**Lattice-walking inchworm robot that assembles voxels**

**Who needs it and why**
- Research groups in digital materials want an inchworm robot that walks on a lattice of cube cells, carries parts and sets them down.
- They also study robots that build robots, so its body must consist of units on the lattice pitch, which it can carry as spares.
- We are a small firm and build each one to order, about 4 a year. It is a middle-priced research tool: cost matters, but function comes first.

**What it must do**
- Set a foot down up to four cells from the other, in line, and change rows.
- Carry a 145 g part.
- Complete one step within 10 s.
- Find its cell when a foot lands 3 mm off.
- Walk for 10 minutes without any cable, on a 7.4 V supply, commanded from a laptop.
- Let its units join and part without tools.

**Limits**
- Mass under 2 kg.
- No more than 500 mm above the lattice with both feet on it.
- Dry laboratory, 18 to 25 °C, on a level lattice.

**The lattice (fixed)**
- Pitch 101.6 mm.
- Each cell face is a square frame standing on its corner, 3.2 mm thick, with its tips 50.8 mm from the centre.
- Its struts lie between 34.8 and 38.5 mm from the centre, measured square to them.
- Along the diagonals its opening reaches 41 mm from the centre.

**Maker**
- A general prototype workshop with machining, sheet work, moulding, printing and an electronics bench. Foundries, finishers, circuit-board makers and component dealers are within reach.

**Design reasoning**

**Four cells in one stride**

The lattice sets most of the lengths. Everything that counts as a unit fits a 101.6 mm cube or adds a known thickness, otherwise the robot's feet and the parts it carries miss the grid. I want three kinds of joint unit besides the plain voxel: a wrist that turns about the normal of its faces, an elbow that bends, and a gripper.

Each foot is a gripper, a voxel, a wrist and an elbow. That puts the elbow's axis 7.2 + 101.6 + 12.8 + 50.8 = 172 mm above the lattice. A leg then has two voxels. The upper one is centred on the knee axis, so from axis to axis a leg is 50.8 + 101.6 + 50.8 = 203.2 mm.

For the knee I first consider another elbow, with both legs in one plane. It bends ±90°, so with 203 mm legs the ankles never come closer than 203 × √2 = 287 mm, and I need them within two cells. A wrist between the sides of the thighs lets the legs fold past each other. It sets them 101.6 + 12.8 = 114.4 mm apart sideways. The longest span is √(406.4² + 114.4²) = 422 mm, just over the four cells (406.4 mm).

With one voxel less in each leg the span is 233 mm, only two cells. With one more, the robot stands 172 + 305 + 51 = 528 mm high on upright legs and breaks the 500 mm limit. So it is two.

The carrying arm is an elbow and a gripper on the outer side of the right foot. When the left foot is in the air, the arm and its load stand on the lattice and don't burden the legs.

**What the ankle elbow must lift**

I estimate 0.42 kg for the left foot with its ankle and 0.3 kg for each leg. At four cells the ankles are 390 mm apart in the plane of the legs. The standing elbow sees 9.81 × (0.42 × 0.39 + 0.30 × 0.29 + 0.29 × 0.10) = 2.7 N m. The servos in both legs sit at the ends away from that elbow, so I carry 2.9 N m.

A standard servo with 3.4 N m at stall looks sufficient, but not on a low battery. Its winding is 7.4 V / 6 A = 1.23 Ω. With 7.0 V at the pack, 0.4 V lost to the other joints and an estimated 0.34 Ω in bus and pack, it gets 6.6 / 1.57 = 4.2 A, and gives 3.4 × 4.2 / 6 = 2.4 N m. That fails.

A brushless servo in the same case, geared lower, has 6.9 N m at stall and still gives 4.8 N m. It turns at 270°/s unloaded, and a 10 s step needs only a fraction of that. The two ankle elbows get this servo, with an aluminium horn. The wrists, the knee and the arm keep the 3.4 N m kind. The knee holds up to about 1.5 N m, with the heaviest spare on the arm. That is over that servo's lasting 1.15 N m, but within the 2.4 N m it gives on a low battery. The arm holds up to about 0.4 N m.

The right foot is heavier, because it carries the arm. With a 145 g part it would ask 9.81 × (0.55 × 0.39 + 0.28 × 0.50 + 0.59 × 0.195) = 4.6 N m at four cells, which leaves almost no margin on a low battery. So the gait is lopsided: the light left foot opens and closes the long stances, and the right foot is lifted only within two cells and one across, with the arm raised, at about 2.4 N m.

The heaviest spare is a wrist on a plain voxel, 145 + 70 = 215 g, so the arm is rated at 220 g. In the same short stance the ankles are 196 mm apart in the plane of the legs, and the lift then takes 9.81 × (0.55 × 0.196 + 0.355 × 0.33 + 0.59 × 0.098) = 2.8 N m. That is still within the 2.9 N m of the long lift.

**Joints that should part, but must not peel**

Every unit shows the same face: a 1.6 mm FR4 board under a 1.6 mm acetal overlay, with eight 3/16 inch magnets. In each corner one magnet stands 0.6 mm proud and the other lies as deep. They centre the faces and pass the twist like dowels.

Eight pairs hold 50 N. Tipped over a corner that is 50 × 0.0508 = 2.5 N m, against the 2.9 N m of the lift. The robot's weight helps a little, but I won't let it hang on that. Magnets of 1/4 inch would leave no web beside the connector's window and add mass to every face.

I therefore put two M2 screws through opposite corners of the ten joints from the feet to the thighs. With a lever of 38.6 + 50.8 = 89 mm, one screw takes 3 / 0.089 = 34 N. If the joint tips over a side instead of a corner, the lever is 66 mm and the screw takes up to 45 N. Knee and arm stay on magnets alone: the heaviest spare tips the knee's joint by 9.81 × (0.85 × 0.064 + 0.355 × 0.18) = 1.2 N m, against 50 × 0.0385 = 1.9 N m over a side, and the arm's by less. Plain heads would ask for a hex key at all ten. At eight of them the heads lie inside a voxel. At seven of these they are knurled, 7 mm wide, and two fingers reach them through the voxel's open corners. To clamp with 45 N a screw needs 0.2 × 2 mm × 45 N = 18 N mm, or 2.6 N from each finger. Between shin and thigh a loose nut would drop out, so the inserts there sit in bosses glued behind the shin's face.

Between wrist and elbow the screws are sunk in the elbow's feet, and the left foot's gripper keeps plain heads. The price is plain: these three of the fourteen joints need a hex key.

**Holding on to the lattice**

Magnetic feet would have to be torn off at every step. Instead a domed cross enters the cell along the diagonals and turns 45° under the struts. A foot's key reaches 38.4 mm, nearly the full width of a strut. The arm's key stops at 35.8 mm, because the robot's own faces open only to 36.2 mm.

A 0.42 N m mini servo turns each key. A retainer over the rim of the servo's disc takes pull and tilt into the gripper plate, so the little servo only turns. Eight flared fingers guide the face home. They open 3.9 mm beyond the strut on each side, which covers a landing 3 mm off.

**Turning within 12.8 mm**

Two faces use 6.4 mm of a wrist, so its servo hangs into the next voxel. A printed carrier bridges the servo and holds a 15 × 21 × 4 mm bearing. A spider on the bearing carries the other face. One thin bearing would tilt, so a ring on the spider runs 0.05 mm above the wrist plate and touches before the bearing has tilted 0.1°.

In the elbow, a fork takes the horn on one cheek and an aluminium idler pin in the same size of bearing on the other. The housing between them holds the servo and its board.

**Current without a harness**

The faces themselves carry power, ground and data through spring connectors, 8 A a joint, and solder passes the bus round the corners of each voxel. Across each wrist and elbow the bus runs in three fine-stranded AWG 20 wires, clamped at the face and plugged at the servo's board. Each of the nine boards reads its servo's current and switches it off after a stall or too much work.

The left foot holds the radio and control board, an 8 A fuse, a switch and a bought two-cell, 1 Ah pack. That mass sits in the foot that is lifted over the long stance, and I accept it.

**Making four a year**

No tool pays at this volume. Boards come from a board house, and acetal sheets are cut by laser. Housings, forks, carriers and spiders are printed in PLA, with the bearing seats milled afterwards. Keys and wire clamps are printed in resin. The idler pin is turned, and the knurled screws are turned to order. Printed threads would strip, so screws go into brass inserts. Servos, bearings, connectors and magnets are bought.

Faces are bonded with their magnets first, the upper ones of the shins with their two bosses as well, and voxels are soldered and glued from six faces. The joint units are assembled complete, with their leads plugged in. The robot then grows along its chain from the left foot's gripper, and each leg joint's screws go in as its unit arrives. For service a unit comes off whole. A wrist's bearing is bonded to the carrier and spider, and they leave together.

**Against the brief**

- Four-cell reach: met, 422 mm of span, with the left foot only. In the gait above the right foot doesn't follow from there, so the robot reaches over a wide gap but doesn't cross it.
- Changing rows: met; a step of two cells and one across turns the wrists to 57° at most, of their ±90°.
- Units on the lattice pitch: met by voxels and elbows, at 101.6 mm. Wrists and grippers add 12.8 and 7.2 mm; whether the buyer allows that has yet to be asked.
- 145 g part: met by calculation within the gait above. Setting it down isn't planned yet: the arm only swings, so the right foot must lower it straight. Carrying the robot's own units as spares: met by calculation, with the arm rated at 220 g; 145 g would do for plain voxels only. An elbow weighs 170 to 195 g. In a wrist or a gripper the servo and its horn fill the openings that the arm's key would need, so either travels clicked to a plain voxel, which the key grips instead, at up to 215 g.
- Step within 10 s: planned at 6 s for the left foot; the right foot's step still has to be planned. Both to be tested.
- Landing 3 mm off: met by the fingers' geometry; friction to be tested.
- Ten minutes of walking: not shown. 1 Ah / 5 A = 12 minutes empties the pack; with the usual fifth held back it is 9.6. The current is an estimate, to be worked out over whole steps and tested; if it stays at 5 A, the pack must grow.
- No cable, 7.4 V, laptop command: met, by battery and radio.
- Units without tools: missed at three joints, met at eleven. Whether knurled heads fit at the ankles, between wrist and elbow, and whether those at the left gripper clear the lattice in every move that the knee is allowed, has to be worked out; the model still has screws for a hex key at these three. The knurled screws have no thread lock, so whether they stay tight in walking is to be tested.
- Under 2 kg: met. The nominal mass is 1.5 kg, and my sum over the pieces comes nearer 1.7 kg.
- Under 500 mm: met, about 430 mm with the legs near upright.
- 25 °C: to be tested. In the long lift an ankle motor makes 2.5² × 1.23 = 8 W inside PLA; how warm the housing gets in ten minutes has to be worked out, as PLA softens at about 55 °C.
- Cost: not costed; pieces and hours must be priced before release.

Two more weak spots are mine. The long lift, and the lift of the right foot with a part or a spare, exceed the ankle servo's lasting 2.3 N m for a couple of seconds, and the second of them also the knee's 1.15 N m, so the robot must not pause in either. No joint has a brake, so the robot sags when power goes. That stays open: the ankle elbows, the knee and the arm's elbow need brakes, or the buyer must agree to the sag.

design.py (build123d, millimetres) builds the pieces and their assembly, and ends with product, the parts list, where each made piece names the folder of its shop programs. Its other words: bodies: what moves as one, the first standing still; joins: how the copies of a body hold; joints: a tree, each at 0 in the pose drawn; cables: drawn only; order: each copy with the way it comes from, and how far; show: about six seconds of the product at work; prop: only held or worked on; yearly: how many are made in a year; spec: the ratings, loads, sizes and flows of such a product; drives: what moves each axis; tools: tool points with their payload; balances: it walks, flies, swims or balances. Part 1 of 2:

FILE: design.py
"""Voxel assembling inchworm robot: six voxels, three wrists, three elbows and three grippers, joined by magnets, and in the legs by lock screws as well."""
import math

from build123d import *


# ---- The face that every module shares. Its +z points out of the module, and z = 0 is the mating plane.
PITCH = 101.6
HALF = PITCH / 2
PLY = 1.6  # board and overlay alike
FACE = 2 * PLY
OUTER = 54.4  # a strut's outer edge meets the diagonals here
INNER = 48.8  # and its inner edge here
PAD = 36.2  # inner edge of a corner pad
PAD_FILLET = 8
LONG_TIP = HALF - PLY - 0.1  # a board's tips along x lap over the next board
SHORT_TIP = HALF - FACE  # those along y butt against it
TAB = 4  # width of the overlay's finger joint
MAGNET_D, MAGNET_H = 4.7625, 3.175  # 3/16 x 1/8 inch disc, grade N52; eight pairs are rated 50 N, and by calculation hold 60 N net of the contacts' push
MAGNET_R, MAGNET_Y = 42.4, 6.1
MAGNET_HOLE, MAGNET_PRESS = 4.9, 4.7  # held by glue in the board, located by a light press in the overlay
MAGNET_STEP, MAGNET_SOCKET = 0.6, 5  # one magnet of a corner stands out, as a dowel for the socket over the next face's sunk one
PILOT_D, PILOT_H = 5.1, 1  # notch by which a piece inside a face is located on the sunk magnets
CONTACT_R, CONTACT_WINDOW, CONTACT_BODY = 43.8, 5.6, 4.4  # six-leaf spring connector, 2.2 high when free, 0.3 N and 1 A a leaf; here pressed flush
SOLDER_R, SOLDER_FROM, SOLDER_W, SOLDER_PITCH = 45.6, 44.3, 1.6, 2.2  # three bus pads inside each corner, which run out to the tip
SCREW_R, SCREW_NOTCH = 38.6, 4.2
M2_CLEAR, M2_MEDIUM, M2_INSERT, M3_INSERT = 2.2, 2.4, 3, 4
WIRE_D, BATTERY_WIRE_D = 1.3, 1.8
TONGUE_R, TONGUE_W, WIRE_PITCH = 32, 10, 2.5  # wire holes of a gripper's board
CLAMP_R, CLAMP_FOOT, CLAMP_L, CLAMP_W, CLAMP_H, CLAMP_GAP = 42.2, 1.3, 5.4, 7, 2.4, 1.2  # strain relief of a soldered lead
CORNERS = (0, 90, 180, 270)
X_CORNERS, Y_CORNERS = CORNERS[::2], CORNERS[1::2]  # from foot to thigh, one of these pairs has lock screws through both faces of each joint
LOCK_L, LOCK_NECK_D, LOCK_NECK_H, LOCK_HEAD_D, LOCK_HEAD_H = 9, 3.5, 1.3, 7, 5  # lock screw for the fingers; its neck keeps the knurled head off the magnets and the copper
LOCK_BOSS_D, LOCK_BOSS_H = 6, 4  # between two voxels it goes into an insert in a boss behind the face

# ---- Standard servo (40 x 20 mm case, 48 x 10 mm holes, 25-tooth spline). z = 0 is the ears' underside.
SERVO_L, SERVO_W, SERVO_NOSE, SERVO_DOWN = 40, 20, 10, 27.5
SERVO_MID = SERVO_NOSE - SERVO_L / 2
SERVO_EARS, EAR_W, EAR_T = 54, 18, 3
EAR_HOLES = [(SERVO_MID + x, y) for x in (24, -24) for y in (5, -5)]
SERVO_DECK, SERVO_TOWER, TOWER_L = 6.5, 9, 27
COLLAR_D, COLLAR_TOP = 11, 10.5
SPLINE_D, SPLINE_TOP, SPLINE_TEETH = 5.9, 15.2, 25
HORN_HUB, HORN_SEAT, HORN_T, HORN_REACH, HORN_SCREW_R = 8.6, 15.8, 2.2, 19.5, 14
HORN_WEB = 16.8  # the centre screw bears here
LEAD_Z = -24
SERVO_ROOM, LEAD_IN = 0.2, 0.5  # play round a servo's case; chamfer at the mouth of a printed seat

# ---- Small servo (29 x 13 mm case, holes 35 mm apart)
MINI_L, MINI_W, MINI_NOSE, MINI_DOWN, MINI_TOP = 29, 13, 6.5, 20, 7.8
MINI_MID = MINI_NOSE - MINI_L / 2
MINI_EARS, MINI_EAR_T = 40, 2
MINI_HOLES = [(MINI_MID + x, 0) for x in (17.5, -17.5)]
MINI_COLLAR_TOP, MINI_SPLINE_D, MINI_SPLINE_TOP = 8.8, 4.8, 12
DISC_D, DISC_TOP, DISC_T, DISC_HUB, DISC_HUB_TOP = 25, 11.1, 2, 7.6, 13.5  # its horn
DISC_SCREW_R, DISC_SCREW_ANGLE = 7, 45
MINI_LEAD_Z = -17

# ---- Joint bearing 6702
BEARING_BORE, BEARING_D, BEARING_W = 15, 21, 4
BEARING_PLAY = 0.04  # bond line of a bearing's seats, which are machined after printing
INNER_SHOULDER, OUTER_SHOULDER = 16.6, 19.4

# ---- Elbow. A half stands on its face board at z = 0; the axis runs along y, the horn is at +y.
ELBOW = HALF  # mating plane to axis: straight or square, an elbow fills one cell, so the arm lands on the lattice's pitch
PIVOT = ELBOW - FACE
FOOT_R, FOOT_W, FOOT_H = 41.8, 7, 5.2  # FOOT_W is a half width
LOCK_SEAT = 6.8  # height of the spot face on each side foot, from which a lock screw goes down into a wrist
CHEEK_Y, CHEEK_R, IDLER_CHEEK_T, HORN_CHEEK_T = 29, 13, 5, 4.4
IDLER_CHEEK_W, HORN_CHEEK_W, SADDLE_Z = 16, 18, 23  # half widths at the root; height of the saddle between the cheeks
SADDLE_RISE, SADDLE_R = 5, 4  # from its middle the saddle rises to the horn cheek, whose torque it takes into the side legs; blend at both cheeks
EAR_Y = CHEEK_Y - HORN_SEAT
BACK_Y = -CHEEK_Y + IDLER_CHEEK_T + 0.5
BOX_W = 14  # half width of the servo box
EAR_BOSS_T = 8
# Rows: z; reach and half width of the side legs, of the idler leg and of the horn leg; scoop of the flanks
FEET = (FOOT_H, *3 * (FOOT_R, FOOT_W))
FORK_ROWS = [(*FEET, 2), (12, 35, 7, 38.5, 10, 38.5, 10.5, 3.5), (19.5, 26.5, 8.5, 34, 13.5, 34, 15, 3), (28, 19, 17, CHEEK_Y, IDLER_CHEEK_W, CHEEK_Y, HORN_CHEEK_W, 0.2)]
HOUSING_ROWS = [(*FEET, 1.5), (13.5, 33.5, 6.5, 36.5, 11, 35.5, 11, 2), (23, 24, 6.5, 30, 13.5, 25.5, 13.5, 1.5), (32, 15, 7.5, -BACK_Y, BOX_W, EAR_Y, BOX_W, 0.1)]
FORK_ROOM = [(-1, 34, 34), (5, 32, 33), (12, 25.5, 29), (19.5, 16.5, 24.5), (29, 10, 22)]  # z and half axes of the vault inside
FORK_EYE = (14.8, 23.2)  # where the vault opens in the saddle
KEY_ROOM = [(36.5, 0), (36.5, 2), (33.4, 5.1), (27, 7.1), (19, 8.8), (9, 9.7)]  # radius and height of the room for the arm's key under either half
FORK_ARCH, HOUSING_ARCH = (20, 15.5), (20, 8.4)  # half width, height
OVAL_Z, OVAL = 15.5, (4.8, 7)
ARCH_BEVEL = [(29.5, (19.5, 8)), (35.5, (20.5, 13.5))]  # distance and half axes of the bevel that blunts a housing's arch
PORT_Y, PORT = 21.5, (12, 15)  # opening from the vault to the servo's far ear
RECESS_W, RECESS_Y, RECESS_Z = 21, -25, 15
WALL_TOP = PIVOT + 1  # above the box's side walls the servo's fins lie bare
CHIMNEY, CHIMNEY_Y, CHIMNEY_W = 1.6, -0.5, 11  # air way up each finned side
LEAD_NOTCH = (4.6, 3.2)  # width and height of the lead's way under the near ear
BAY_Y, BAY_Z, BAY_END, BAY_ROOM = -20, 20.5, 5.7, 0.4  # the servo board stands behind the servo, and its plugs lie under it
WAY_X, WAY_Y, WAY = 17.4, 6.6, (6.8, 9.2)  # cable ways beside the servo box, through which a plug passes
MOUTH_Y, MOUTH_W, MOUTH_H = 3.5, 9, 23  # where they open into the bay
WINDOW_Y, WINDOW_Z = 10.5, 15  # where the face's lead comes in through the flank
PIN_D, PIN_L, PIN_CHAMFER = BEARING_BORE - BEARING_PLAY, 5.7, 0.4  # idler pin
PIN_COLLAR_D, PIN_COLLAR_T, PIN_FLATS = INNER_SHOULDER, 1.2, 15
PIN_POCKET, PIN_HEAD_SINK = 1, 1.7  # its collar slides into a pocket of the cheek, which holds the flats while the screw is driven

# ---- Wrist. z = 0 is the servo side's mating plane.
WRIST = 4 * FACE
PLATE_T = 3
WRIST_PLATE_R, PLATE_TAB_W, PLATE_TAB_R = 35.5, 10, 42
PLATE_TOP = FACE + PLATE_T
NOTCH_ANGLE, NOTCH_R, NOTCH_W = 334, 33, 6  # way for the lower face's lead
SLOT_ANGLE, SLOT_R, SLOT = 62, 24.6, (7.2, 10)  # way for the jumper and its plug
CARRIER_R, CARRIER_TOP_R, CARRIER_H = 19.5, 18, 7.6
CARRIER_SCREWS = [(x, y) for x in (9.5, -9.5) for y in (13.3, -13.3)]
CARRIER_DOWELS, DOWEL_D, DOWEL_L = [(0, 15), (0, -15)], 2, 6
CLIP_ANGLE, CLIP_FLOOR, CLIP_H, CLIP_T, CLIP_W = 34, 0.6, 4.6, 1.6, 4  # holds the jumper's fixed end against the carrier
BEARING_Z, SPIGOT_H = PLATE_TOP + CARRIER_H + 0.4, BEARING_W - 0.2
SPIDER_Z = PLATE_TOP + 0.05  # its ring is faced with the bearing's seat, and comes down on the plate before the bearing has tilted 0.1 degree
RING_R, FOOT_RELIEF = 33, 0.35  # the unbroken ring glides on the plate's rim and bridges its gaps; the feet stand clear
SOLE_RISE, SOLE_RAMP, TOE_RAMP = 0.6, 2.5, 1.5  # a foot's sole rises to its sides and its toe, so that a loaded foot passes over the plate's tabs
RING_NOTCH, RING_NOTCH_H = (-35, -19), 1.6  # angles from a leg between which the jumper crosses the ring
SPIDER_ARM_W, SPIDER_FILLET, SPIDER_HUB_R, SPIDER_LEG, SPIDER_R = 12, 16, 20, (31.6, 35.9), 41.8
WRIST_BOARD_Y = -23.6

# ---- Gripper. z = 0 is its mating plane, and +z points at what it grips.
GRIPPER = 7.2  # to the fingers' seats
STRUT_IN, STRUT_OUT = INNER / math.sqrt(2), OUTER / math.sqrt(2)
FINGER_W, FINGER_Y, FINGER_ROOT, FINGER_H, FINGER_FLARE, FINGER_T = 8, 11.5, 31, 9.5, 24, 3
FINGER_PLAY, FINGER_HOOK = 0.15, 2.5
KEY_R, KEY_TIP_W, KEY_ROOT_W, KEY_FILLET, KEY_H = 35.8, 13, 21, 7, 9
FOOT_KEY_R = 38.4  # a lattice cell opens wider than a module's face, so a foot's key takes the whole width of its struts
KEY_TIP_T, KEY_CHAMFER = 1.6, 2.4  # the tips lead the key into a face's opening at 45 degrees
KEY_Z = GRIPPER + FACE  # ramps draw a face's struts down on the seats, and leave no play
KEY_TURN, KEY_BOSS_R = 45, 9.5
MINI_Z = FACE - MINI_EAR_T
RETAINER_R, RETAINER_LIP, THRUST_PLAY, RUNNING_PLAY = 16, 2, 0.1, 0.3  # the thrust play is within the end play of the servo's shaft
RETAINER_SCREWS, RETAINER_BOSS = [(x, y) for x in (8, -8) for y in (13.6, -13.6)], 3
RETAINER_TOP = MINI_Z + DISC_TOP + THRUST_PLAY + RETAINER_LIP
GRIPPER_BOARD_Y = 20

# ---- Servo board
NODE_L, NODE_W, NODE_CLIP = 29, 21, (3, 9.5)
NODE_HOLES = [(8, 5.6), (-8, 5.6)]
STANDOFF_H, STANDOFF_AF, STANDOFF_STUD, STANDOFF_DEPTH = 5, 4, 3, 3.5
SOCKET_Y, OUTER_SOCKET, MIDDLE_SOCKET, SERVO_SOCKET = -5.2, -9.5, 0, 9.5  # the bus comes in at one of the first two, and goes on from the other
SOCKET_L, SOCKET_W, SOCKET_H, PLUG_H, PLUG_IN = 8.44, 3.48, 9.3, 15.6, 6.3  # Molex Nano-Fit, 3 way, 2.5 mm pitch
LATCH_W, LATCH_OUT = 5.2, 4.6
PIN_PITCH, SERVICE_L = 2.54, 14  # the service plug at the knee fits a 0.1 inch header

# ---- Control board and battery, behind the left foot's front face
CONTROL_W, CONTROL_H, CONTROL_CLIP, CONTROL_DEPTH = 48, 56, 5, 8.4
CONTROL_HOLES = [(x, y) for x in (18.5, -18.5) for y in (23, -23)]
BUS_OUT, BATTERY_IN = (21, 0), (7, -22.5)
XT30_L, XT30_W, XT30_H, XT30_MATED, XT30_PITCH, XT30_HOLE = 10.2, 5.2, 10.7, 17, 5, 2.7  # XT30 connector
BRACKET_T, BRACKET_W = 3.4, 6
CRADLE_BOSS, CRADLE_T, HOOP_X, HOOP_W, HOOP_T = 3.6, 2.4, 18.5, 7, 2
BATTERY_L, BATTERY_W, BATTERY_T, BATTERY_ROOM = 70, 35, 15, 0.4
FLOOR_W, RAMP_L, RAMP_H, HOOP_LEAD_IN = 18, 6.5, 3.8, 1.5
CATCH_W, BARB, BARB_L, CATCH_LIFT, GUARD_T = 8, 3, 6, 3.6, 3  # the catch frees at 3.5 N, and meets its guard at 30 MPa

# ---- The passive lattice
CELLS_X, CELLS_Y = range(-3, 4), range(3)
CELL_PAD, CELL_TIP_W, CELL_INNER = 41, 14, 49.2
CELL_MAGNET, CELL_MAGNET_R, CELL_MAGNET_Y = 3.2, 44.5, 3.6

# ---- The pose
LEFT_CELL, RIGHT_CELL = -2, 2
ARM_RAISED = 74
LEG = ELBOW + 1.5 * PITCH
LEG_OFFSET = PITCH + WRIST
FOOT_Z = PITCH + GRIPPER + HALF
ANKLE_Z = FOOT_Z + HALF + WRIST + ELBOW


def polar(r, angle):
    return r * math.cos(math.radians(angle)), r * math.sin(math.radians(angle))


def diamond(tip_x, tip_y):
    """A face's outline: a square on its corner, with clipped tips."""
    wx, wy = OUTER - tip_x, OUTER - tip_y
    return [(tip_x, -wx), (tip_x, wx), (wy, tip_y), (-wy, tip_y), (-tip_x, wx), (-tip_x, -wx), (-wy, -tip_y), (wy, -tip_y)]


def opening(pad=PAD, inner=INNER, corner=PAD_FILLET):
    w = inner - pad
    with BuildSketch() as window:
        Polygon((pad, -w), (pad, w), (w, pad), (-w, pad), (-pad, w), (-pad, -w), (-w, -pad), (w, -pad), align=None)
        fillet(window.vertices(), corner)
    return window.sketch


def magnet_spots(hands=(1, -1)):
    """Hand 1 is the sunk magnet of each corner, and -1 the one that stands out."""
    return [Rot(0, 0, a) * Pos(MAGNET_R, hand * MAGNET_Y) for a in CORNERS for hand in hands]


def spline_section(d):
    """A servo's 25-tooth spline."""
    with BuildSketch() as teeth:
        Polygon(*[polar(d / 2 - 0.3 * (k % 2), 180 * k / SPLINE_TEETH) for k in range(2 * SPLINE_TEETH)], align=None)
    return teeth.sketch


# ================================================================ Faces
def make_face_board():
    with BuildPart() as board:
        with BuildSketch():
            Polygon(*diamond(LONG_TIP, SHORT_TIP), align=None)
            add(opening(), mode=Mode.SUBTRACT)
            with Locations(*magnet_spots()):
                Circle(MAGNET_HOLE / 2, mode=Mode.SUBTRACT)
            with PolarLocations(SCREW_R, 4):
                Circle(M2_CLEAR / 2, mode=Mode.SUBTRACT)
        extrude(amount=PLY)
    return board.part


def make_gripper_board():
    """A face board with connectors on both sides, and a tongue for the bus wires."""
    with BuildPart() as board:
        add(make_face_board())
        with BuildSketch():
            with Locations((TONGUE_R - 2.2, 0)):
                Rectangle(PAD - TONGUE_R + 2.5, TONGUE_W, align=(Align.MIN, Align.CENTER))
        extrude(amount=PLY)
        fillet([e for e in board.edges().filter_by(Axis.Z) if 0 < e.center().X < PAD + 0.1 and abs(abs(e.center().Y) - TONGUE_W / 2) < 0.1], 1)
    return board.part


def make_overlay():
    """Lies on the board; its tabs and notches locate the faces of a voxel."""
    with BuildPart() as overlay:
        with BuildSketch():
            Polygon(*diamond(LONG_TIP, HALF), align=None)
            Rectangle(PITCH, TAB)  # tabs along x
            with Locations((0, LONG_TIP + 1), (0, -LONG_TIP - 1)):
                Rectangle(TAB + 0.3, 2, mode=Mode.SUBTRACT)  # notches along y
            add(opening(), mode=Mode.SUBTRACT)
            with Locations(*magnet_spots([-1])):
                Circle(MAGNET_PRESS / 2, mode=Mode.SUBTRACT)
            with Locations(*magnet_spots([1])):
                Circle(MAGNET_SOCKET / 2, mode=Mode.SUBTRACT)
            with PolarLocations(CONTACT_R, 4):
                Rectangle(CONTACT_WINDOW, CONTACT_WINDOW, mode=Mode.SUBTRACT)
            with PolarLocations(SCREW_R - 0.7, 4):
                SlotCenterToCenter(3, SCREW_NOTCH, mode=Mode.SUBTRACT)  # room for a screw's head
        extrude(amount=PLY)
    return overlay.part


def make_wire_clamp():
    """Stands between a corner's magnets, and holds a lead's three wires down over their solder pads."""
    with BuildPart() as clamp:
        with BuildSketch(Plane.XZ) as bridge:
            Rectangle(CLAMP_L, CLAMP_H, align=(Align.MIN, Align.MIN))
            chamfer(bridge.vertices().group_by(Axis.Y)[-1], 0.4)
            with Locations((CLAMP_FOOT, 0)):
                Rectangle(CLAMP_L, CLAMP_GAP, align=(Align.MIN, Align.MIN), mode=Mode.SUBTRACT)
        extrude(amount=CLAMP_W / 2, both=True)
    return clamp.part


def make_lock_boss():
    """Glued behind a shin's upper face, it keeps a lock screw's insert in place; the screw pulls the insert against the board."""
    with BuildPart() as boss:
        Cylinder(LOCK_BOSS_D / 2, LOCK_BOSS_H, align=(Align.CENTER, Align.CENTER, Align.MIN))
        Hole(M2_INSERT / 2)
    return boss.part


def make_magnet():
    with BuildPart() as magnet:
        Cylinder(MAGNET_D / 2, MAGNET_H, align=(Align.CENTER, Align.CENTER, Align.MIN))
        chamfer(magnet.edges().filter_by(GeomType.CIRCLE), 0.15)
    return magnet.part


def make_lattice_cell():
    """A cell of the passive lattice that the robot walks on, with the seats of its magnets."""
    with BuildSketch() as frame:
        Polygon(*diamond(HALF, HALF), align=None)
        Rectangle(PITCH, CELL_TIP_W)
        Rectangle(CELL_TIP_W, PITCH)
        add(opening(CELL_PAD, CELL_INNER, 3), mode=Mode.SUBTRACT)
    with BuildPart() as cell:
        for side in voxel_sides():
            with BuildSketch(Plane(side)):
                add(frame.sketch)
            extrude(amount=-FACE)
        for side in voxel_sides():
            with BuildSketch(Plane(side)):
                with Locations(*[Rot(0, 0, a) * Pos(CELL_MAGNET_R, y) for a in CORNERS for y in (CELL_MAGNET_Y, -CELL_MAGNET_Y)]):
                    Rectangle(CELL_MAGNET, CELL_MAGNET)
            extrude(amount=-FACE, mode=Mode.SUBTRACT)
    return cell.part


def voxel_sides():
    """The faces +x, -x, +y, -y, +z, -z of a voxel, turned so that every tab meets a notch."""
    ways = [((1, 0, 0), (0, 1, 0)), ((0, 1, 0), (0, 0, 1)), ((0, 0, 1), (1, 0, 0))]
    return [Location(Plane(Vector(out) * s * HALF, x_dir=tabs, z_dir=Vector(out) * s)) for out, tabs in ways for s in (1, -1)]


# ================================================================ Elbow
def flank(row):
    """A section of an elbow half: four legs with scooped flanks between them."""
    _, x, wx, back, wb, front, wf, scoop = row
    points = [(x, -wx), (x, wx), (wf, front), (-wf, front), (-x, wx), (-x, -wx), (-wb, -back), (wb, -back)]
    with BuildSketch() as section:
        with BuildLine():
            for k in range(0, 8, 2):
                Line(points[k], points[k + 1])
                SagittaArc(points[k + 1], points[(k + 2) % 8], scoop)
        make_face()
    return section.sketch


def elbow_base(rows, arch):
    """The pyramid of an elbow half on its four feet, with the seats of the face's inserts and of the lock screws, and the room for a key."""
    with BuildPart() as base:
        for row in rows:
            with BuildSketch(Plane.XY.offset(row[0])):
                add(flank(row))
        loft()
        extrude(flank(rows[0]), amount=FOOT_H, dir=(0, 0, 1))
        for a in (45, 135):
            with BuildSketch(Plane.YZ.rotated((0, 0, a))):
                Ellipse(*arch)
            extrude(amount=HALF, both=True, mode=Mode.SUBTRACT)
        with BuildSketch():
            with PolarLocations(SCREW_R, 4):
                Circle(M2_INSERT / 2)
        extrude(amount=5.2, mode=Mode.SUBTRACT)
        with Locations(*[(*polar(SCREW_R, a), PIVOT) for a in X_CORNERS]):
            CounterBoreHole(M2_MEDIUM / 2, SCREW_NOTCH / 2, PIVOT - LOCK_SEAT)
        with BuildSketch():
            with Locations(*magnet_spots()):
                Circle(PILOT_D / 2)
        extrude(amount=PILOT_H, mode=Mode.SUBTRACT)
        with BuildSketch(Plane.XZ):
            Polygon((0, 0), *KEY_ROOM, (0, KEY_ROOM[-1][1]), align=None)
        revolve(axis=Axis.Z, mode=Mode.SUBTRACT)
    return base.part


def make_elbow_fork():
    root = FORK_ROWS[-1][0]
    idler_in, horn_in = IDLER_CHEEK_T - CHEEK_Y, CHEEK_Y - HORN_CHEEK_T
    with BuildPart() as fork:
        add(elbow_base(FORK_ROWS, FORK_ARCH))
        for z, a, b in FORK_ROOM:
            with BuildSketch(Plane.XY.offset(z)):
                Ellipse(a, b)
        loft(mode=Mode.SUBTRACT)
        with Locations((0, horn_in, root)):  # the saddle's blend runs up the horn cheek
            Box(2 * HORN_CHEEK_W, SADDLE_R, SADDLE_R, align=(Align.CENTER, Align.MAX, Align.MIN))
        with BuildSketch():
            Ellipse(*FORK_EYE)
        extrude(amount=PIVOT, mode=Mode.SUBTRACT)
        with BuildSketch(Plane.YZ) as saddle:  # the housing swings in it
            Polygon((idler_in, PIVOT), (idler_in, SADDLE_Z), (0, SADDLE_Z), (horn_in, SADDLE_Z + SADDLE_RISE), (horn_in, PIVOT), align=None)
            fillet(saddle.vertices().sort_by(Axis.Y)[:3], SADDLE_R)
        extrude(amount=HALF, both=True, mode=Mode.SUBTRACT)
        with BuildSketch(Plane.XZ.offset(-idler_in)):  # round idler cheek
            with BuildLine():
                side = Polyline((-CHEEK_R, PIVOT), (-IDLER_CHEEK_W, root), (IDLER_CHEEK_W, root), (CHEEK_R, PIVOT))
                ThreePointArc(side @ 1, (0, PIVOT + CHEEK_R), side @ 0)
            make_face()
        extrude(amount=IDLER_CHEEK_T, dir=(0, -1, 0))
        with BuildSketch(Plane.XZ.offset(-CHEEK_Y)) as cheek:  # square cheek, open round the horn's hub
            with Locations((0, root)):
                Rectangle(2 * HORN_CHEEK_W, PIVOT + 3.5 - root, align=(Align.CENTER, Align.MIN))
            fillet(cheek.vertices().group_by(Axis.Y)[-1], 2)
            with Locations((0, PIVOT + 3)):
                SlotCenterToCenter(6, HORN_HUB + 0.6, rotation=90, mode=Mode.SUBTRACT)
            with Locations(*[(x, PIVOT + z) for x, z in fork_screws()]):
                Circle(M2_INSERT / 2, mode=Mode.SUBTRACT)
        extrude(amount=HORN_CHEEK_T)
        with BuildSketch(Plane.XZ):
            with Locations((0, OVAL_Z)):
                Ellipse(*OVAL)
        extrude(amount=HALF, both=True, mode=Mode.SUBTRACT)
        with BuildSketch(Plane.XZ.offset(-idler_in)):  # the idler pin's pocket, flared toward the tip
            w, end = PIN_FLATS / 2 + 0.1, PIN_COLLAR_D / 2 + 0.1
            with Locations((0, PIVOT)):
                Polygon((w, -end), (w, end), (w + 2, CHEEK_R), (-w - 2, CHEEK_R), (-w, end), (-w, -end), align=None)
        extrude(amount=PIN_POCKET, mode=Mode.SUBTRACT)
        with Locations(Plane.XZ.offset(CHEEK_Y)):
            with Locations((0, PIVOT)):
                CounterBoreHole(1.7, 3.1, PIN_HEAD_SINK, IDLER_CHEEK_T)
    return fork.part


def fork_screws():
    return [(HORN_SCREW_R, 0), (-HORN_SCREW_R, 0), (0, -HORN_SCREW_R)]


def make_elbow_housing():
    servo_floor = EAR_Y - SERVO_DOWN - 0.4
    ear_end = SERVO_MID - SERVO_EARS / 2
    pocket_w, pocket_l, seat = SERVO_W + 2 * SERVO_ROOM, SERVO_L + 2 * SERVO_ROOM, (BEARING_D + BEARING_PLAY) / 2
    tail, nose = PIVOT + SERVO_MID - pocket_l / 2, PIVOT + SERVO_MID + pocket_l / 2
    with BuildPart() as housing:
        add(elbow_base(HOUSING_ROWS, HOUSING_ARCH))
        with BuildSketch(Plane.XZ.offset(-EAR_Y)):  # servo box, round at the axis
            with Locations((0, PIVOT)):
                Circle(BOX_W)
                Rectangle(2 * BOX_W, PIVOT - HOUSING_ROWS[-1][0], align=(Align.CENTER, Align.MAX))
        extrude(amount=EAR_Y - BACK_Y)
        with BuildSketch(Plane.XZ.offset(-EAR_Y)) as bridge:  # carries the servo's near ear
            with Locations((0, PIVOT)):
                Rectangle(2 * BOX_W, SERVO_MID + SERVO_EARS / 2 + 1, align=(Align.CENTER, Align.MIN))
            fillet(bridge.vertices().group_by(Axis.Y)[-1], 7)
        extrude(amount=EAR_BOSS_T)
        for a in CORNERS:
            for distance, axes in ARCH_BEVEL:
                with BuildSketch(Plane.YZ.rotated((0, 0, a + 45)).offset(distance)):
                    Ellipse(*axes)
            loft(mode=Mode.SUBTRACT)
        with BuildSketch():
            with Locations((0, PORT_Y)):
                RectangleRounded(*PORT, 3)
        extrude(amount=PIVOT + ear_end + 3, mode=Mode.SUBTRACT)
        for y, more in ((servo_floor, 0), (EAR_Y - LEAD_IN, 0), (EAR_Y, LEAD_IN), (HALF, LEAD_IN)):  # the servo's pocket, with its lead-in
            with BuildSketch(Plane.XZ.offset(-y)):
                with Locations((0, PIVOT + SERVO_MID)):
                    Rectangle(pocket_w + 2 * more, pocket_l + 2 * more)
        loft(ruled=True, mode=Mode.SUBTRACT)
        with BuildSketch(Plane.XZ.offset(-servo_floor)):  # open round the servo's nose, for its fins and its lead
            with Locations((0, WALL_TOP)):
                Rectangle(2 * BOX_W, BOX_W, align=(Align.CENTER, Align.MIN))
        extrude(amount=servo_floor - EAR_Y + EAR_BOSS_T, mode=Mode.SUBTRACT)
        with BuildSketch(Plane.XZ.offset(-EAR_Y)):  # the lead passes under the bridge as the servo goes in
            with Locations((0, nose)):
                SlotOverall(2 * LEAD_NOTCH[1], LEAD_NOTCH[0], rotation=90)
        extrude(amount=EAR_BOSS_T, mode=Mode.SUBTRACT)
        with BuildSketch(Plane.XZ.offset(-EAR_Y)):  # the far ear slides in between two rails
            with Locations((0, PIVOT + ear_end + 7.5)):
                RectangleRounded(EAR_W + 1, 16, 1)
            with Locations((0, PIVOT + ear_end + 3)):
                Ellipse(8.5, 5.8)
        extrude(amount=-HALF, mode=Mode.SUBTRACT)
        with BuildSketch(Plane.XZ.offset(-RECESS_Y)):  # recess in the idler leg
            with Locations((0, RECESS_Z + 15)):
                SlotOverall(30, RECESS_W, rotation=90)
        extrude(amount=HALF, mode=Mode.SUBTRACT)
        with BuildSketch(Plane.XZ.offset(-BAY_Y)):  # the servo board slides up behind the servo
            with Locations((0, BAY_Z)):
                Polygon(*node_outline(BAY_ROOM), align=None)
            Rectangle(NODE_L + 2 * BAY_ROOM, BAY_Z, align=(Align.CENTER, Align.MIN))
        extrude(amount=BAY_Y - servo_floor, mode=Mode.SUBTRACT)
        with BuildSketch():  # bay for its plugs, and for the sockets' pins behind it
            with Locations((0, BAY_END)):
                Rectangle(NODE_L + 2 * BAY_ROOM, BAY_END - BAY_Y, align=(Align.CENTER, Align.MAX))
            with Locations((0, BAY_Y)):
                Rectangle(NODE_L - 3, 2, align=(Align.CENTER, Align.MAX))
        extrude(amount=tail, mode=Mode.SUBTRACT)
        with BuildSketch(Plane.XZ.offset(-BAY_Y)):
            with Locations(*[(x, BAY_Z + y) for x, y in NODE_HOLES]):
                Circle(M2_INSERT / 2)
        extrude(amount=3.6, mode=Mode.SUBTRACT)
        with BuildSketch(Plane.XZ.offset(-BAY_Y)):  # the holes of the board's screws run out into the recess
            with Locations(*[(x, BAY_Z + y) for x, y in NODE_HOLES]):
                Circle(M2_CLEAR / 2)
        extrude(amount=HALF, mode=Mode.SUBTRACT)
        with BuildSketch():  # cable ways and chimneys
            with Locations((WAY_X, WAY_Y), (-WAY_X, WAY_Y)):
                RectangleRounded(*WAY, 2)
            with Locations((0, CHIMNEY_Y)):
                Rectangle(pocket_w + 2 * CHIMNEY, CHIMNEY_W)
        extrude(amount=WALL_TOP, mode=Mode.SUBTRACT)
        with BuildSketch():
            with Locations((0, MOUTH_Y)):
                Rectangle(2 * WAY_X, MOUTH_W)
                Rectangle(pocket_w, MOUTH_W, mode=Mode.SUBTRACT)
        extrude(amount=MOUTH_H, mode=Mode.SUBTRACT)
        with BuildSketch(Plane.YZ.offset(-WAY_X)):
            with Locations((WINDOW_Y, WINDOW_Z)):
                RectangleRounded(*WAY, 3)
        extrude(amount=-HALF, mode=Mode.SUBTRACT)
        with BuildSketch(Plane.XZ.offset(-EAR_Y)):
            with Locations(*[(y, PIVOT + x) for x, y in EAR_HOLES]):
                Circle(M3_INSERT / 2)
        extrude(amount=6, mode=Mode.SUBTRACT)
        with Locations(Plane.XZ.offset(-BACK_Y)):
            with Locations((0, PIVOT)):
                CounterBoreHole(OUTER_SHOULDER / 2, seat, BEARING_W, BEARING_W + 1)
                Cone(seat, seat + LEAD_IN, LEAD_IN, align=(Align.CENTER, Align.CENTER, Align.MAX), mode=Mode.SUBTRACT)
    return housing.part


def make_idler_pin():
    with BuildPart() as pin:
        Cylinder(PIN_COLLAR_D / 2, PIN_COLLAR_T, align=(Align.CENTER, Align.CENTER, Align.MIN))
        Box(PIN_COLLAR_D, PIN_FLATS, 2 * PIN_L, mode=Mode.INTERSECT)
        Cylinder(PIN_D / 2, PIN_L, align=(Align.CENTER, Align.CENTER, Align.MIN))
        chamfer(pin.edges().sort_by(Axis.Z)[-1], PIN_CHAMFER)
        Hole(1.5)  # tapped M3
    return pin.part


# ================================================================ Wrist
def make_wrist_plate():
    with BuildPart() as plate:
        with BuildSketch():
            Circle(WRIST_PLATE_R)
            for a in (45, 135):
                RectangleRounded(2 * PLATE_TAB_R, PLATE_TAB_W, 2, rotation=a)
            with Locations((SERVO_NOSE + SERVO_ROOM, 0)):  # the servo lies in a slot, flush with its ears
                Rectangle(2 * HALF, SERVO_W + 2 * SERVO_ROOM, align=(Align.MAX, Align.CENTER), mode=Mode.SUBTRACT)
            with Locations((SERVO_MID, 0)):
                RectangleRounded(SERVO_EARS + 0.8, EAR_W + 0.8, 1, mode=Mode.SUBTRACT)
            with Locations(*[Rot(0, 0, 45) * spot for spot in magnet_spots()]):
                Circle(PILOT_D / 2, mode=Mode.SUBTRACT)
            with PolarLocations(NOTCH_R, 1, NOTCH_ANGLE):
                RectangleRounded(NOTCH_W, NOTCH_W, 1, align=(Align.MIN, Align.CENTER), mode=Mode.SUBTRACT)
            with PolarLocations(SLOT_R, 1, SLOT_ANGLE):
                RectangleRounded(*SLOT, 1.5, mode=Mode.SUBTRACT)
            with PolarLocations(SCREW_R, 4, 45):
                Circle(M2_INSERT / 2, mode=Mode.SUBTRACT)
            with Locations(*[(x, WRIST_BOARD_Y + y) for x, y in NODE_HOLES]):
                Circle(M2_INSERT / 2, mode=Mode.SUBTRACT)
            with Locations(*CARRIER_SCREWS):
                Circle(M2_MEDIUM / 2, mode=Mode.SUBTRACT)
            with Locations(*CARRIER_DOWELS):
                Circle(DOWEL_D / 2, mode=Mode.SUBTRACT)
        extrude(amount=PLATE_T)
    return plate.part


def make_wrist_carrier():
    """Bridges the servo, and carries the bearing on a spigot round the servo's collar."""
    bore, spigot = COLLAR_D / 2 + 0.2, (BEARING_BORE - BEARING_PLAY) / 2
    seat = BEARING_Z - PLATE_TOP
    top = seat + SPIGOT_H
    with BuildPart() as carrier:
        with BuildSketch(Plane.XZ):
            Polygon((bore, 0), (CARRIER_R, 0), (CARRIER_R, 3), (CARRIER_TOP_R, CARRIER_H), (INNER_SHOULDER / 2, CARRIER_H), (INNER_SHOULDER / 2, seat),
                    (spigot, seat), (spigot, top - 0.4), (spigot - 0.4, top), (bore, top), align=None)
        revolve(axis=Axis.Z)
        with BuildSketch():
            with Locations((SERVO_NOSE + SERVO_ROOM, 0)):
                Rectangle(SERVO_L, SERVO_W + 2 * SERVO_ROOM, align=(Align.MAX, Align.CENTER))
        extrude(amount=SERVO_TOWER - EAR_T + SERVO_ROOM, mode=Mode.SUBTRACT)
        with BuildSketch():
            with Locations(*EAR_HOLES[:2]):
                Circle(M3_INSERT / 2)
        extrude(amount=5.8, mode=Mode.SUBTRACT)
        with BuildSketch():
            with Locations(*CARRIER_SCREWS):
                Circle(M2_INSERT / 2)
        extrude(amount=5, mode=Mode.SUBTRACT)
        with BuildSketch():  # one dowel locates it, and the other clocks it in a slot
            with Locations(CARRIER_DOWELS[0]):
                Circle(DOWEL_D / 2 + 0.05)
            with Locations(CARRIER_DOWELS[1]):
                SlotCenterToCenter(1, DOWEL_D + 0.1, rotation=90)
        extrude(amount=DOWEL_L - PLATE_T + 0.6, mode=Mode.SUBTRACT)
        with BuildSketch(Plane.XZ.rotated((0, 0, CLIP_ANGLE))):
            gap, back = CARRIER_R + WIRE_D + 0.1, CARRIER_R + WIRE_D + 0.1 + CLIP_T
            Polygon((CARRIER_R - 1, 0), (back, 0), (back, CLIP_H), (gap, CLIP_H), (gap, CLIP_FLOOR), (CARRIER_R - 1, CLIP_FLOOR), align=None)
        extrude(amount=CLIP_W / 2, both=True)
    return carrier.part


def make_wrist_spider():
    under, top, foot = BEARING_Z - SPIDER_Z, FACE + HORN_SEAT - SPIDER_Z, WRIST - FACE - SPIDER_Z
    leg_in, leg_out = SPIDER_LEG
    seat = (BEARING_D + BEARING_PLAY) / 2
    with BuildPart() as spider:
        with BuildSketch(Plane.XZ):
            with BuildLine():
                Polyline((SPIDER_HUB_R, top), (OUTER_SHOULDER / 2, top), (OUTER_SHOULDER / 2, under + BEARING_W), (seat, under + BEARING_W), (seat, under + 0.4),
                         (seat + 0.4, under), (SPIDER_HUB_R + 2, under), (leg_in, 4.3), (leg_in, FOOT_RELIEF), (SPIDER_R - TOE_RAMP, FOOT_RELIEF),
                         (SPIDER_R, FOOT_RELIEF + SOLE_RISE), (SPIDER_R, foot), (leg_out, foot), (leg_out, 7.6))
                RadiusArc((leg_out, 7.6), (SPIDER_HUB_R, top), -40)
            make_face()
        revolve(axis=Axis.Z)
        with BuildSketch() as cross:
            Rectangle(2 * HALF, SPIDER_ARM_W)
            Rectangle(SPIDER_ARM_W, 2 * HALF)
            fillet(cross.vertices().sort_by_distance((0, 0))[:4], SPIDER_FILLET)
            with PolarLocations(HORN_SCREW_R, 4):
                Circle(M2_INSERT / 2, mode=Mode.SUBTRACT)
            with PolarLocations(SCREW_R, 4):
                Circle(M2_INSERT / 2, mode=Mode.SUBTRACT)
        extrude(amount=top, mode=Mode.INTERSECT)
        with BuildSketch(Plane.XZ, Plane.YZ):  # ramps at the soles' sides
            with Locations((SPIDER_ARM_W / 2, FOOT_RELIEF)):
                Polygon((-SOLE_RAMP, 0), (0, 0), (0, SOLE_RISE), align=None)
            mirror(about=Plane.YZ)
        extrude(amount=HALF, both=True, mode=Mode.SUBTRACT)
        with BuildSketch(Plane.XZ) as ring:
            with Locations((RING_R, 0)):
                Rectangle(WRIST_PLATE_R - RING_R, foot, align=(Align.MIN, Align.MIN))
            chamfer(ring.vertices().group_by(Axis.Y)[0], FOOT_RELIEF)
        revolve(axis=Axis.Z)
        with BuildSketch(Plane.XY.offset(foot)):
            Polygon((0, 0), *[polar(HALF, a) for a in RING_NOTCH], align=None)
            Circle(leg_in, mode=Mode.SUBTRACT)
        extrude(amount=-RING_NOTCH_H, mode=Mode.SUBTRACT)
        with BuildSketch(Plane.XY.offset(foot)):
            with Locations(*magnet_spots()):
                Circle(PILOT_D / 2)
        extrude(amount=-PILOT_H, mode=Mode.SUBTRACT)
    return spider.part


# ================================================================ Gripper
def finger_spots():
    return [Rot(0, 0, a + 45) * Pos(0, y) for a in CORNERS for y in (FINGER_Y, -FINGER_Y)]


def make_gripper_plate():
    with BuildPart() as plate:
        with BuildSketch():
            Polygon(*diamond(HALF - 0.3, HALF - 0.3), align=None)
            with Locations(*magnet_spots()):
                Circle(MAGNET_HOLE / 2, mode=Mode.SUBTRACT)
            with PolarLocations(CONTACT_R, 4):
                Rectangle(CONTACT_BODY + 0.4, CONTACT_BODY + 0.4, mode=Mode.SUBTRACT)
            with PolarLocations(SCREW_R, 4):
                Circle(M2_INSERT / 2, mode=Mode.SUBTRACT)
            with Locations(*[spot * Pos(FINGER_ROOT - 0.15, 0) for spot in finger_spots()]):
                Rectangle(10, FINGER_W + 0.3, align=(Align.MIN, Align.CENTER), mode=Mode.SUBTRACT)
            with Locations((MINI_MID, 0)):
                Rectangle(MINI_L + 2 * SERVO_ROOM, MINI_W + 2 * SERVO_ROOM, mode=Mode.SUBTRACT)
            with Locations(*RETAINER_SCREWS):
                Circle(M2_CLEAR / 2, mode=Mode.SUBTRACT)
            with Locations(*MINI_HOLES, *[(x, GRIPPER_BOARD_Y + y) for x, y in NODE_HOLES]):
                Circle(M2_INSERT / 2, mode=Mode.SUBTRACT)
            with Locations((TONGUE_R, 0)):
                SlotOverall(TONGUE_W - 1, 3, rotation=90, mode=Mode.SUBTRACT)  # over the wires' solder joints
        extrude(amount=PLATE_T)
    return plate.part


def make_guide_finger():
    """Its root takes the plate's edge between two hooks, and its heel sits behind the strut; the blade flares to lead a face onto the seat."""
    wall, hook = STRUT_OUT + FINGER_PLAY, FINGER_ROOT - FINGER_HOOK
    lean = math.tan(math.radians(FINGER_FLARE))
    tip = wall + lean * (FINGER_H - 1)
    with BuildPart() as finger:
        with BuildSketch():
            Polygon((hook, FACE - 2), (STRUT_IN - 0.3, FACE - 2), (STRUT_IN - 0.3, FACE), (wall + 1, FACE), (wall + FINGER_T, GRIPPER - 1),
                    (tip + FINGER_T - 1, GRIPPER + FINGER_H - 2), (tip + 1, GRIPPER + FINGER_H), (tip, GRIPPER + FINGER_H), (wall, GRIPPER + 1), (wall, GRIPPER),
                    (hook, GRIPPER), (hook, PLATE_TOP), (FINGER_ROOT, PLATE_TOP), (FINGER_ROOT, FACE - 0.2), (hook, FACE - 0.2), align=None)
        extrude(amount=FINGER_W / 2, both=True)
    return finger.part


def key_screws():
    return [polar(DISC_SCREW_R, DISC_SCREW_ANGLE + a) for a in (0, 180)]

def cross_key(reach):
    """A domed cross, whose boss goes down through the retainer onto the disc horn."""
    boss, hub, bore = MINI_Z + DISC_TOP - KEY_Z, RETAINER_TOP + RUNNING_PLAY - KEY_Z, DISC_HUB / 2 + 0.2
    shoulder = (reach - KEY_CHAMFER, KEY_TIP_T + KEY_CHAMFER)
    with BuildPart() as key:
        with BuildSketch(Plane.XZ):
            with BuildLine():
                Polyline((9, KEY_H), (bore, KEY_H), (bore, boss), (KEY_BOSS_R, boss), (KEY_BOSS_R, hub), (17, hub))
                RadiusArc((17, hub), (31, 0), 30)
                Polyline((31, 0), (reach, 0), (reach, KEY_TIP_T), shoulder)
                RadiusArc(shoulder, (9, KEY_H), -65)
            make_face()
        revolve(axis=Axis.Z)
        with BuildSketch() as cross:
            with PolarLocations(0, 4):
                Polygon((0, -KEY_ROOT_W / 2), (reach + 1, -KEY_TIP_W / 2), (reach + 1, KEY_TIP_W / 2), (0, KEY_ROOT_W / 2), align=None)
            fillet(cross.vertices().sort_by_distance((0, 0))[:4], KEY_FILLET)
        extrude(amount=KEY_H, mode=Mode.INTERSECT)
        for a in CORNERS:  # ramps that lead the tips in behind the struts
            with BuildSketch(Plane.YZ.rotated((0, 0, a)).offset(28)):
                for s in (1, -1):
                    Polygon(*[(s * 3.5, 0), (s * 8, 0), (s * 8, 1.2)][::s], align=None)
            extrude(amount=reach, mode=Mode.SUBTRACT)
        with Locations(*[(x, y, KEY_H) for x, y in key_screws()]):
            CounterBoreHole(M2_CLEAR / 2, 1.9, KEY_H - boss - 4)
    return key.part


def make_gripper_key():
    return cross_key(KEY_R)


def make_foot_key():
    return cross_key(FOOT_KEY_R)


def make_key_retainer():
    """Stands on the plate, with a lip over the disc horn's rim: the key's pull and tilt go into the plate, and the servo only turns it."""
    top = RETAINER_TOP - PLATE_TOP
    with BuildPart() as retainer:
        with BuildSketch():
            Circle(RETAINER_R)
            with Locations(*RETAINER_SCREWS):
                Circle(RETAINER_BOSS)
            Circle(KEY_BOSS_R + RUNNING_PLAY, mode=Mode.SUBTRACT)
        extrude(amount=top)
        with BuildSketch():
            Circle(DISC_D / 2 + RUNNING_PLAY)
        extrude(amount=top - RETAINER_LIP, mode=Mode.SUBTRACT)
        with BuildSketch():  # straddles the servo, which locates it
            Rectangle(MINI_L, MINI_W + 2 * SERVO_ROOM, align=(Align.MAX, Align.CENTER))
        extrude(amount=MINI_Z + MINI_TOP + SERVO_ROOM - PLATE_TOP, mode=Mode.SUBTRACT)
        with BuildSketch():
            with Locations(*RETAINER_SCREWS):
                Circle(M2_INSERT / 2)
        extrude(amount=5, mode=Mode.SUBTRACT)
    return retainer.part


# ================================================================ Boards and battery
def node_outline(room=0):
    x, y = NODE_L / 2 + room, NODE_W / 2 + room
    return [(-x, -y), (x, -y), (x, y - NODE_CLIP[1]), (x - NODE_CLIP[0], y), (NODE_CLIP[0] - x, y), (-x, y - NODE_CLIP[1])]


def make_servo_board():
    with BuildPart() as board:
        with BuildSketch() as outline:
            Polygon(*node_outline(), align=None)
            fillet(outline.vertices(), 1)
            with Locations(*NODE_HOLES):
                Circle(M2_CLEAR / 2, mode=Mode.SUBTRACT)
        extrude(amount=PLY)
    return board.part


def make_control_board():
    with BuildPart() as board:
        with BuildSketch() as outline:
            Rectangle(CONTROL_W, CONTROL_H)
            chamfer(outline.vertices(), CONTROL_CLIP - 1)
            with Locations(*CONTROL_HOLES):
                Circle(M2_CLEAR / 2, mode=Mode.SUBTRACT)
            with Locations(BATTERY_IN):
                with GridLocations(XT30_PITCH, 0, 2, 1):
                    Circle(XT30_HOLE / 2, mode=Mode.SUBTRACT)
        extrude(amount=PLY)
    return board.part


def make_board_bracket():
    """A V from a corner of the face to two corners of the control board, on which it lies at z = 0."""
    x, y = CONTROL_HOLES[0]
    with BuildPart() as bracket:
        with BuildSketch() as vee:
            for s in (1, -1):
                SlotCenterPoint((s * x / 2, (y + SCREW_R) / 2), (s * x, y), BRACKET_W)
            with Locations((0, SCREW_R - 0.6)):
                RectangleRounded(14, 8, 2)
            with Locations((x, y), (-x, y)):
                Circle(M2_CLEAR / 2, mode=Mode.SUBTRACT)
        extrude(amount=BRACKET_T)
        with BuildSketch():
            with Locations((0, SCREW_R - 0.6)):
                RectangleRounded(14, 8, 2)
        extrude(amount=CONTROL_DEPTH)
        with Locations((0, SCREW_R, CONTROL_DEPTH)):
            Hole(M2_INSERT / 2, 5.2)
        with BuildSketch(Plane.XY.offset(CONTROL_DEPTH)):
            with Locations((MAGNET_Y, MAGNET_R), (-MAGNET_Y, MAGNET_R)):
                Circle(PILOT_D / 2)
        extrude(amount=-PILOT_H, mode=Mode.SUBTRACT)
    return bracket.part


def make_battery_cradle():
    """Two hoops on a floor at z = 0, which stands on four bosses; the pack slides in past a sprung catch, up to a lug."""
    w, t, end = BATTERY_W + 2 * BATTERY_ROOM, BATTERY_T + BATTERY_ROOM, BATTERY_L / 2 + BATTERY_ROOM
    back, mouth, barb, tip = t + HOOP_T, -HOOP_X - HOOP_W / 2, BATTERY_T - BARB, -end - BARB_L
    guard, top = back + CATCH_LIFT, back + CATCH_LIFT + GUARD_T
    with BuildPart() as cradle:
        with BuildSketch():
            with Locations((HOOP_X, 0), (-HOOP_X, 0)):
                SlotCenterToCenter(2 * CONTROL_HOLES[0][1], HOOP_W, rotation=90)
            Rectangle(2 * HOOP_X, FLOOR_W)
        extrude(amount=-CRADLE_T)
        with BuildSketch():
            with Locations(*CONTROL_HOLES):
                Circle(HOOP_W / 2)
        extrude(amount=-CRADLE_T - CRADLE_BOSS)
        with BuildSketch(Plane.YZ.offset(HOOP_X), Plane.YZ.offset(-HOOP_X)):
            Rectangle(w + 2 * HOOP_T, back, align=(Align.CENTER, Align.MIN))
            Rectangle(w, t, align=(Align.CENTER, Align.MIN), mode=Mode.SUBTRACT)
        extrude(amount=HOOP_W / 2, both=True)
        with BuildSketch(Plane.YZ.offset(-HOOP_X)):  # the first hoop steps over the catch, and carries its guard
            with Locations((0, t)):
                Rectangle(CATCH_W + 1 + 2 * GUARD_T, top - t, align=(Align.CENTER, Align.MIN))
        extrude(amount=HOOP_W / 2, both=True)
        with Locations((-HOOP_X, 0, t)):
            Box(HOOP_W, CATCH_W + 1, guard - t, align=(Align.CENTER, Align.CENTER, Align.MIN), mode=Mode.SUBTRACT)
        for x in (mouth, mouth + 2 * HOOP_X):  # lead-ins
            for depth, more in ((0, HOOP_LEAD_IN), (HOOP_LEAD_IN, 0)):
                with BuildSketch(Plane.YZ.offset(x + depth)):
                    Rectangle(w + 2 * more, t + more, align=(Align.CENTER, Align.MIN))
            loft(mode=Mode.SUBTRACT)
        with BuildSketch(Plane.XZ):  # a ramp takes the pack's nose up onto the floor, against the catch
            Polygon((mouth, 0), (mouth - RAMP_L, -RAMP_H), (mouth - RAMP_L + 1, -RAMP_H - 1.5), (mouth, -CRADLE_T), align=None)
        extrude(amount=FLOOR_W / 2, both=True)
        with BuildSketch(Plane.XZ):  # spine, with the lug, the catch and its guard
            Polygon((tip, back), (tip, t), (-end - 0.8, barb), (-end, barb), (-end, t), (end, t), (end, t - 5), (end + 2, t - 5), (end + 2, back),
                    (-mouth, top), (tip, top), (tip, guard), (0, guard), (0, back), align=None)
        extrude(amount=CATCH_W / 2, both=True)
        with BuildSketch(Plane.XY.offset(-CRADLE_T - CRADLE_BOSS)):
            with Locations(*CONTROL_HOLES):
                Circle(M2_INSERT / 2)
        extrude(amount=CRADLE_T + CRADLE_BOSS, mode=Mode.SUBTRACT)
    return cradle.part


# ================================================================ Bought pieces
def make_battery():
    with BuildPart() as pack:
        Box(BATTERY_L, BATTERY_W, BATTERY_T, align=(Align.CENTER, Align.CENTER, Align.MIN))
        fillet(pack.edges().filter_by(Axis.X), 2.5)
    return pack.part


def make_servo_case():
    with BuildPart() as case:
        with BuildSketch(Plane.XY.offset(-SERVO_DOWN)):
            with Locations((SERVO_MID, 0)):
                RectangleRounded(SERVO_L, SERVO_W, 1.5)
        extrude(amount=SERVO_DOWN + SERVO_DECK)
        with BuildSketch():  # tower over the output gears
            with Locations((SERVO_NOSE - TOWER_L / 2, 0)):
                RectangleRounded(TOWER_L, SERVO_W, 1.5)
        extrude(amount=SERVO_TOWER)
        with BuildSketch():
            with Locations((SERVO_MID, 0)):
                RectangleRounded(SERVO_EARS, EAR_W, 1.5)
            with Locations(*EAR_HOLES):
                Circle(1.6, mode=Mode.SUBTRACT)
        extrude(amount=EAR_T)
        with BuildSketch(*[Plane.XY.offset(-5 - 2.5 * k) for k in range(6)]):  # cooling fins
            with Locations((SERVO_MID, 0)):
                Rectangle(SERVO_L + 1, SERVO_W + 1)
                Rectangle(SERVO_L - 1.6, SERVO_W - 1.6, mode=Mode.SUBTRACT)
        extrude(amount=-1.1, mode=Mode.SUBTRACT)
        Cylinder(COLLAR_D / 2, COLLAR_TOP, align=(Align.CENTER, Align.CENTER, Align.MIN))
        with Locations((0, 0, COLLAR_TOP)):
            Hole(SPLINE_D / 2 + 0.05, COLLAR_TOP)
    return case.part


def make_servo_output():
    with BuildPart() as output:
        Cylinder(SPLINE_D / 2, COLLAR_TOP + 0.7, align=(Align.CENTER, Align.CENTER, Align.MIN))
        extrude(spline_section(SPLINE_D), amount=SPLINE_TOP, dir=(0, 0, 1))
        with Locations((0, 0, SPLINE_TOP)):
            Hole(1.5, 8)
    return output.part


def make_servo_horn():
    low = COLLAR_TOP + 0.9
    with BuildPart() as horn:
        with BuildSketch(Plane.XY.offset(HORN_SEAT)) as cross:
            with PolarLocations(0, 4):
                Polygon((0, -4.6), (HORN_REACH - 2.6, -2.6), (HORN_REACH - 2.6, 2.6), (0, 4.6), align=None)
            fillet(cross.vertices().sort_by_distance((0, 0))[:4], 2.5)
            with PolarLocations(HORN_REACH - 2.6, 4):
                Circle(2.6)
            with PolarLocations(HORN_SCREW_R, 4):
                Circle(M2_CLEAR / 2, mode=Mode.SUBTRACT)
            for r in (7.5, 10.5, 17.3):
                with PolarLocations(r, 4):
                    Circle(0.65, mode=Mode.SUBTRACT)
        extrude(amount=HORN_T)
        with BuildSketch(Plane.XY.offset(low)):
            Circle(HORN_HUB / 2)
        extrude(amount=HORN_SEAT - low)
        extrude(spline_section(SPLINE_D + 0.02), amount=SPLINE_TOP, dir=(0, 0, 1), mode=Mode.SUBTRACT)
        with Locations((0, 0, HORN_SEAT + HORN_T)):
            CounterBoreHole(1.6, 3.1, HORN_SEAT + HORN_T - HORN_WEB)
    return horn.part


def make_small_servo_case():
    with BuildPart() as case:
        with BuildSketch(Plane.XY.offset(-MINI_DOWN)):
            with Locations((MINI_MID, 0)):
                RectangleRounded(MINI_L, MINI_W, 1.2)
        extrude(amount=MINI_DOWN + MINI_TOP)
        with BuildSketch():
            with Locations((MINI_MID, 0)):
                RectangleRounded(MINI_EARS, MINI_W - 1, 1.5)
            with Locations(*MINI_HOLES):
                Circle(M2_CLEAR / 2, mode=Mode.SUBTRACT)
        extrude(amount=MINI_EAR_T)
        Cylinder(4.5, MINI_COLLAR_TOP, align=(Align.CENTER, Align.CENTER, Align.MIN))
        with Locations((0, 0, MINI_COLLAR_TOP)):
            Hole(MINI_SPLINE_D / 2 + 0.05, MINI_COLLAR_TOP)
    return case.part


def make_small_servo_output():
    with BuildPart() as output:
        Cylinder(MINI_SPLINE_D / 2, MINI_COLLAR_TOP + 0.3, align=(Align.CENTER, Align.CENTER, Align.MIN))
        extrude(spline_section(MINI_SPLINE_D), amount=MINI_SPLINE_TOP, dir=(0, 0, 1))
        with Locations((0, 0, MINI_SPLINE_TOP)):
            Hole(1, 6)
    return output.part


def make_disc_horn():
    with BuildPart() as horn:
        with BuildSketch(Plane.XY.offset(DISC_TOP)):
            Circle(DISC_D / 2)
            with Locations(*key_screws()):
                Circle(1, mode=Mode.SUBTRACT)
        extrude(amount=-DISC_T)
        with BuildSketch(Plane.XY.offset(DISC_TOP)):
            Circle(DISC_HUB / 2)
        extrude(amount=DISC_HUB_TOP - DISC_TOP)
        extrude(spline_section(MINI_SPLINE_D + 0.02), amount=MINI_SPLINE_TOP, dir=(0, 0, 1), mode=Mode.SUBTRACT)
        with Locations((0, 0, DISC_HUB_TOP)):
            Hole(M2_CLEAR / 2)
    return horn.part


def make_bearing_inner():
    with BuildPart() as ring:
        with BuildSketch():
            Circle(8.5)
            Circle(BEARING_BORE / 2, mode=Mode.SUBTRACT)
        extrude(amount=BEARING_W)
    return ring.part


def make_bearing_outer():
    """With its balls and seals."""
    with BuildPart() as ring:
        with BuildSketch(Plane.XZ):
            r, lip = BEARING_D / 2, OUTER_SHOULDER / 2 - 0.1
            Polygon((8.55, 0.3), (lip, 0.3), (lip, 0), (r, 0), (r, BEARING_W), (lip, BEARING_W), (lip, BEARING_W - 0.3), (8.55, BEARING_W - 0.3), align=None)
        revolve(axis=Axis.Z)
    return ring.part


def button_screw(d, length, head_d, head_h, key):
    with BuildPart() as screw:
        with BuildSketch(Plane.XZ):
            with BuildLine():
                Polyline((0.38 * d, head_h), (0, head_h), (0, -length), (0.38 * d, -length), (d / 2, 0.12 * d - length), (d / 2, 0), (head_d / 2, 0), (head_d / 2, 0.25))
                RadiusArc((head_d / 2, 0.25), (0.38 * d, head_h), -d)
            make_face()
        revolve(axis=Axis.Z)
        with BuildSketch(Plane.XY.offset(head_h)):
            RegularPolygon(key / 2, 6, major_radius=False)
        extrude(amount=-0.65 * head_h, mode=Mode.SUBTRACT)
    return screw.part


def make_screw_m2x4():
    return button_screw(2, 4, 3.5, 1.3, 1.3)


def make_screw_m2x6():
    return button_screw(2, 6, 3.5, 1.3, 1.3)


def make_screw_m2x8():
    return button_screw(2, 8, 3.5, 1.3, 1.3)


def make_screw_m2x9():
    return button_screw(2, 9, 3.5, 1.3, 1.3)


def make_lock_screw():
    with BuildPart() as screw:
        Cylinder(1, LOCK_L, align=(Align.CENTER, Align.CENTER, Align.MAX))
        Cylinder(LOCK_NECK_D / 2, LOCK_NECK_H, align=(Align.CENTER, Align.CENTER, Align.MIN))
        with BuildSketch(Plane.XY.offset(LOCK_NECK_H)):
            add(spline_section(LOCK_HEAD_D))  # the knurl
        extrude(amount=LOCK_HEAD_H)
    return screw.part


def make_screw_m2x16():
    return button_screw(2, 16, 3.5, 1.3, 1.3)


def make_screw_m3x8():
    return button_screw(3, 8, 5.7, 1.65, 2)


def sleeve(outer, bore, length):
    with BuildPart() as tube:
        with BuildSketch():
            Circle(outer / 2)
            Circle(bore / 2, mode=Mode.SUBTRACT)
        extrude(amount=-length)
    return tube.part


def make_insert_m2x3():
    return sleeve(M2_INSERT, 2, 3)


def make_insert_m2x4():
    return sleeve(M2_INSERT, 2, 4)


def make_insert_m3x5():
    return sleeve(M3_INSERT, 3, 5)


def make_standoff():
    with BuildPart() as standoff:
        with BuildSketch():
            RegularPolygon(STANDOFF_AF / 2, 6, major_radius=False, rotation=30)
        extrude(amount=STANDOFF_H)
        Cylinder(1, STANDOFF_STUD, align=(Align.CENTER, Align.CENTER, Align.MAX))
        with Locations((0, 0, STANDOFF_H)):
            Hole(1, STANDOFF_DEPTH)
    return standoff.part


def make_dowel():
    with BuildPart() as dowel:
        Cylinder(DOWEL_D / 2, DOWEL_L, align=(Align.CENTER, Align.CENTER, Align.MIN))
        chamfer(dowel.edges().filter_by(GeomType.CIRCLE), 0.2)
    return dowel.part


def make_socket():
    with BuildPart() as socket:
        with BuildSketch():
            Rectangle(SOCKET_L, SOCKET_W)
            Rectangle(LATCH_W, LATCH_OUT, align=(Align.CENTER, Align.MAX))
        extrude(amount=SOCKET_H)
        with BuildSketch(Plane.XY.offset(SOCKET_H)):
            Rectangle(SOCKET_L - 1, SOCKET_W - 1)
            with Locations((0, 0.5 - LATCH_OUT)):  # the latch's cage keys the plug
                Rectangle(LATCH_W - 1, 2, align=(Align.CENTER, Align.MIN))
        extrude(amount=-PLUG_IN, mode=Mode.SUBTRACT)
    return socket.part
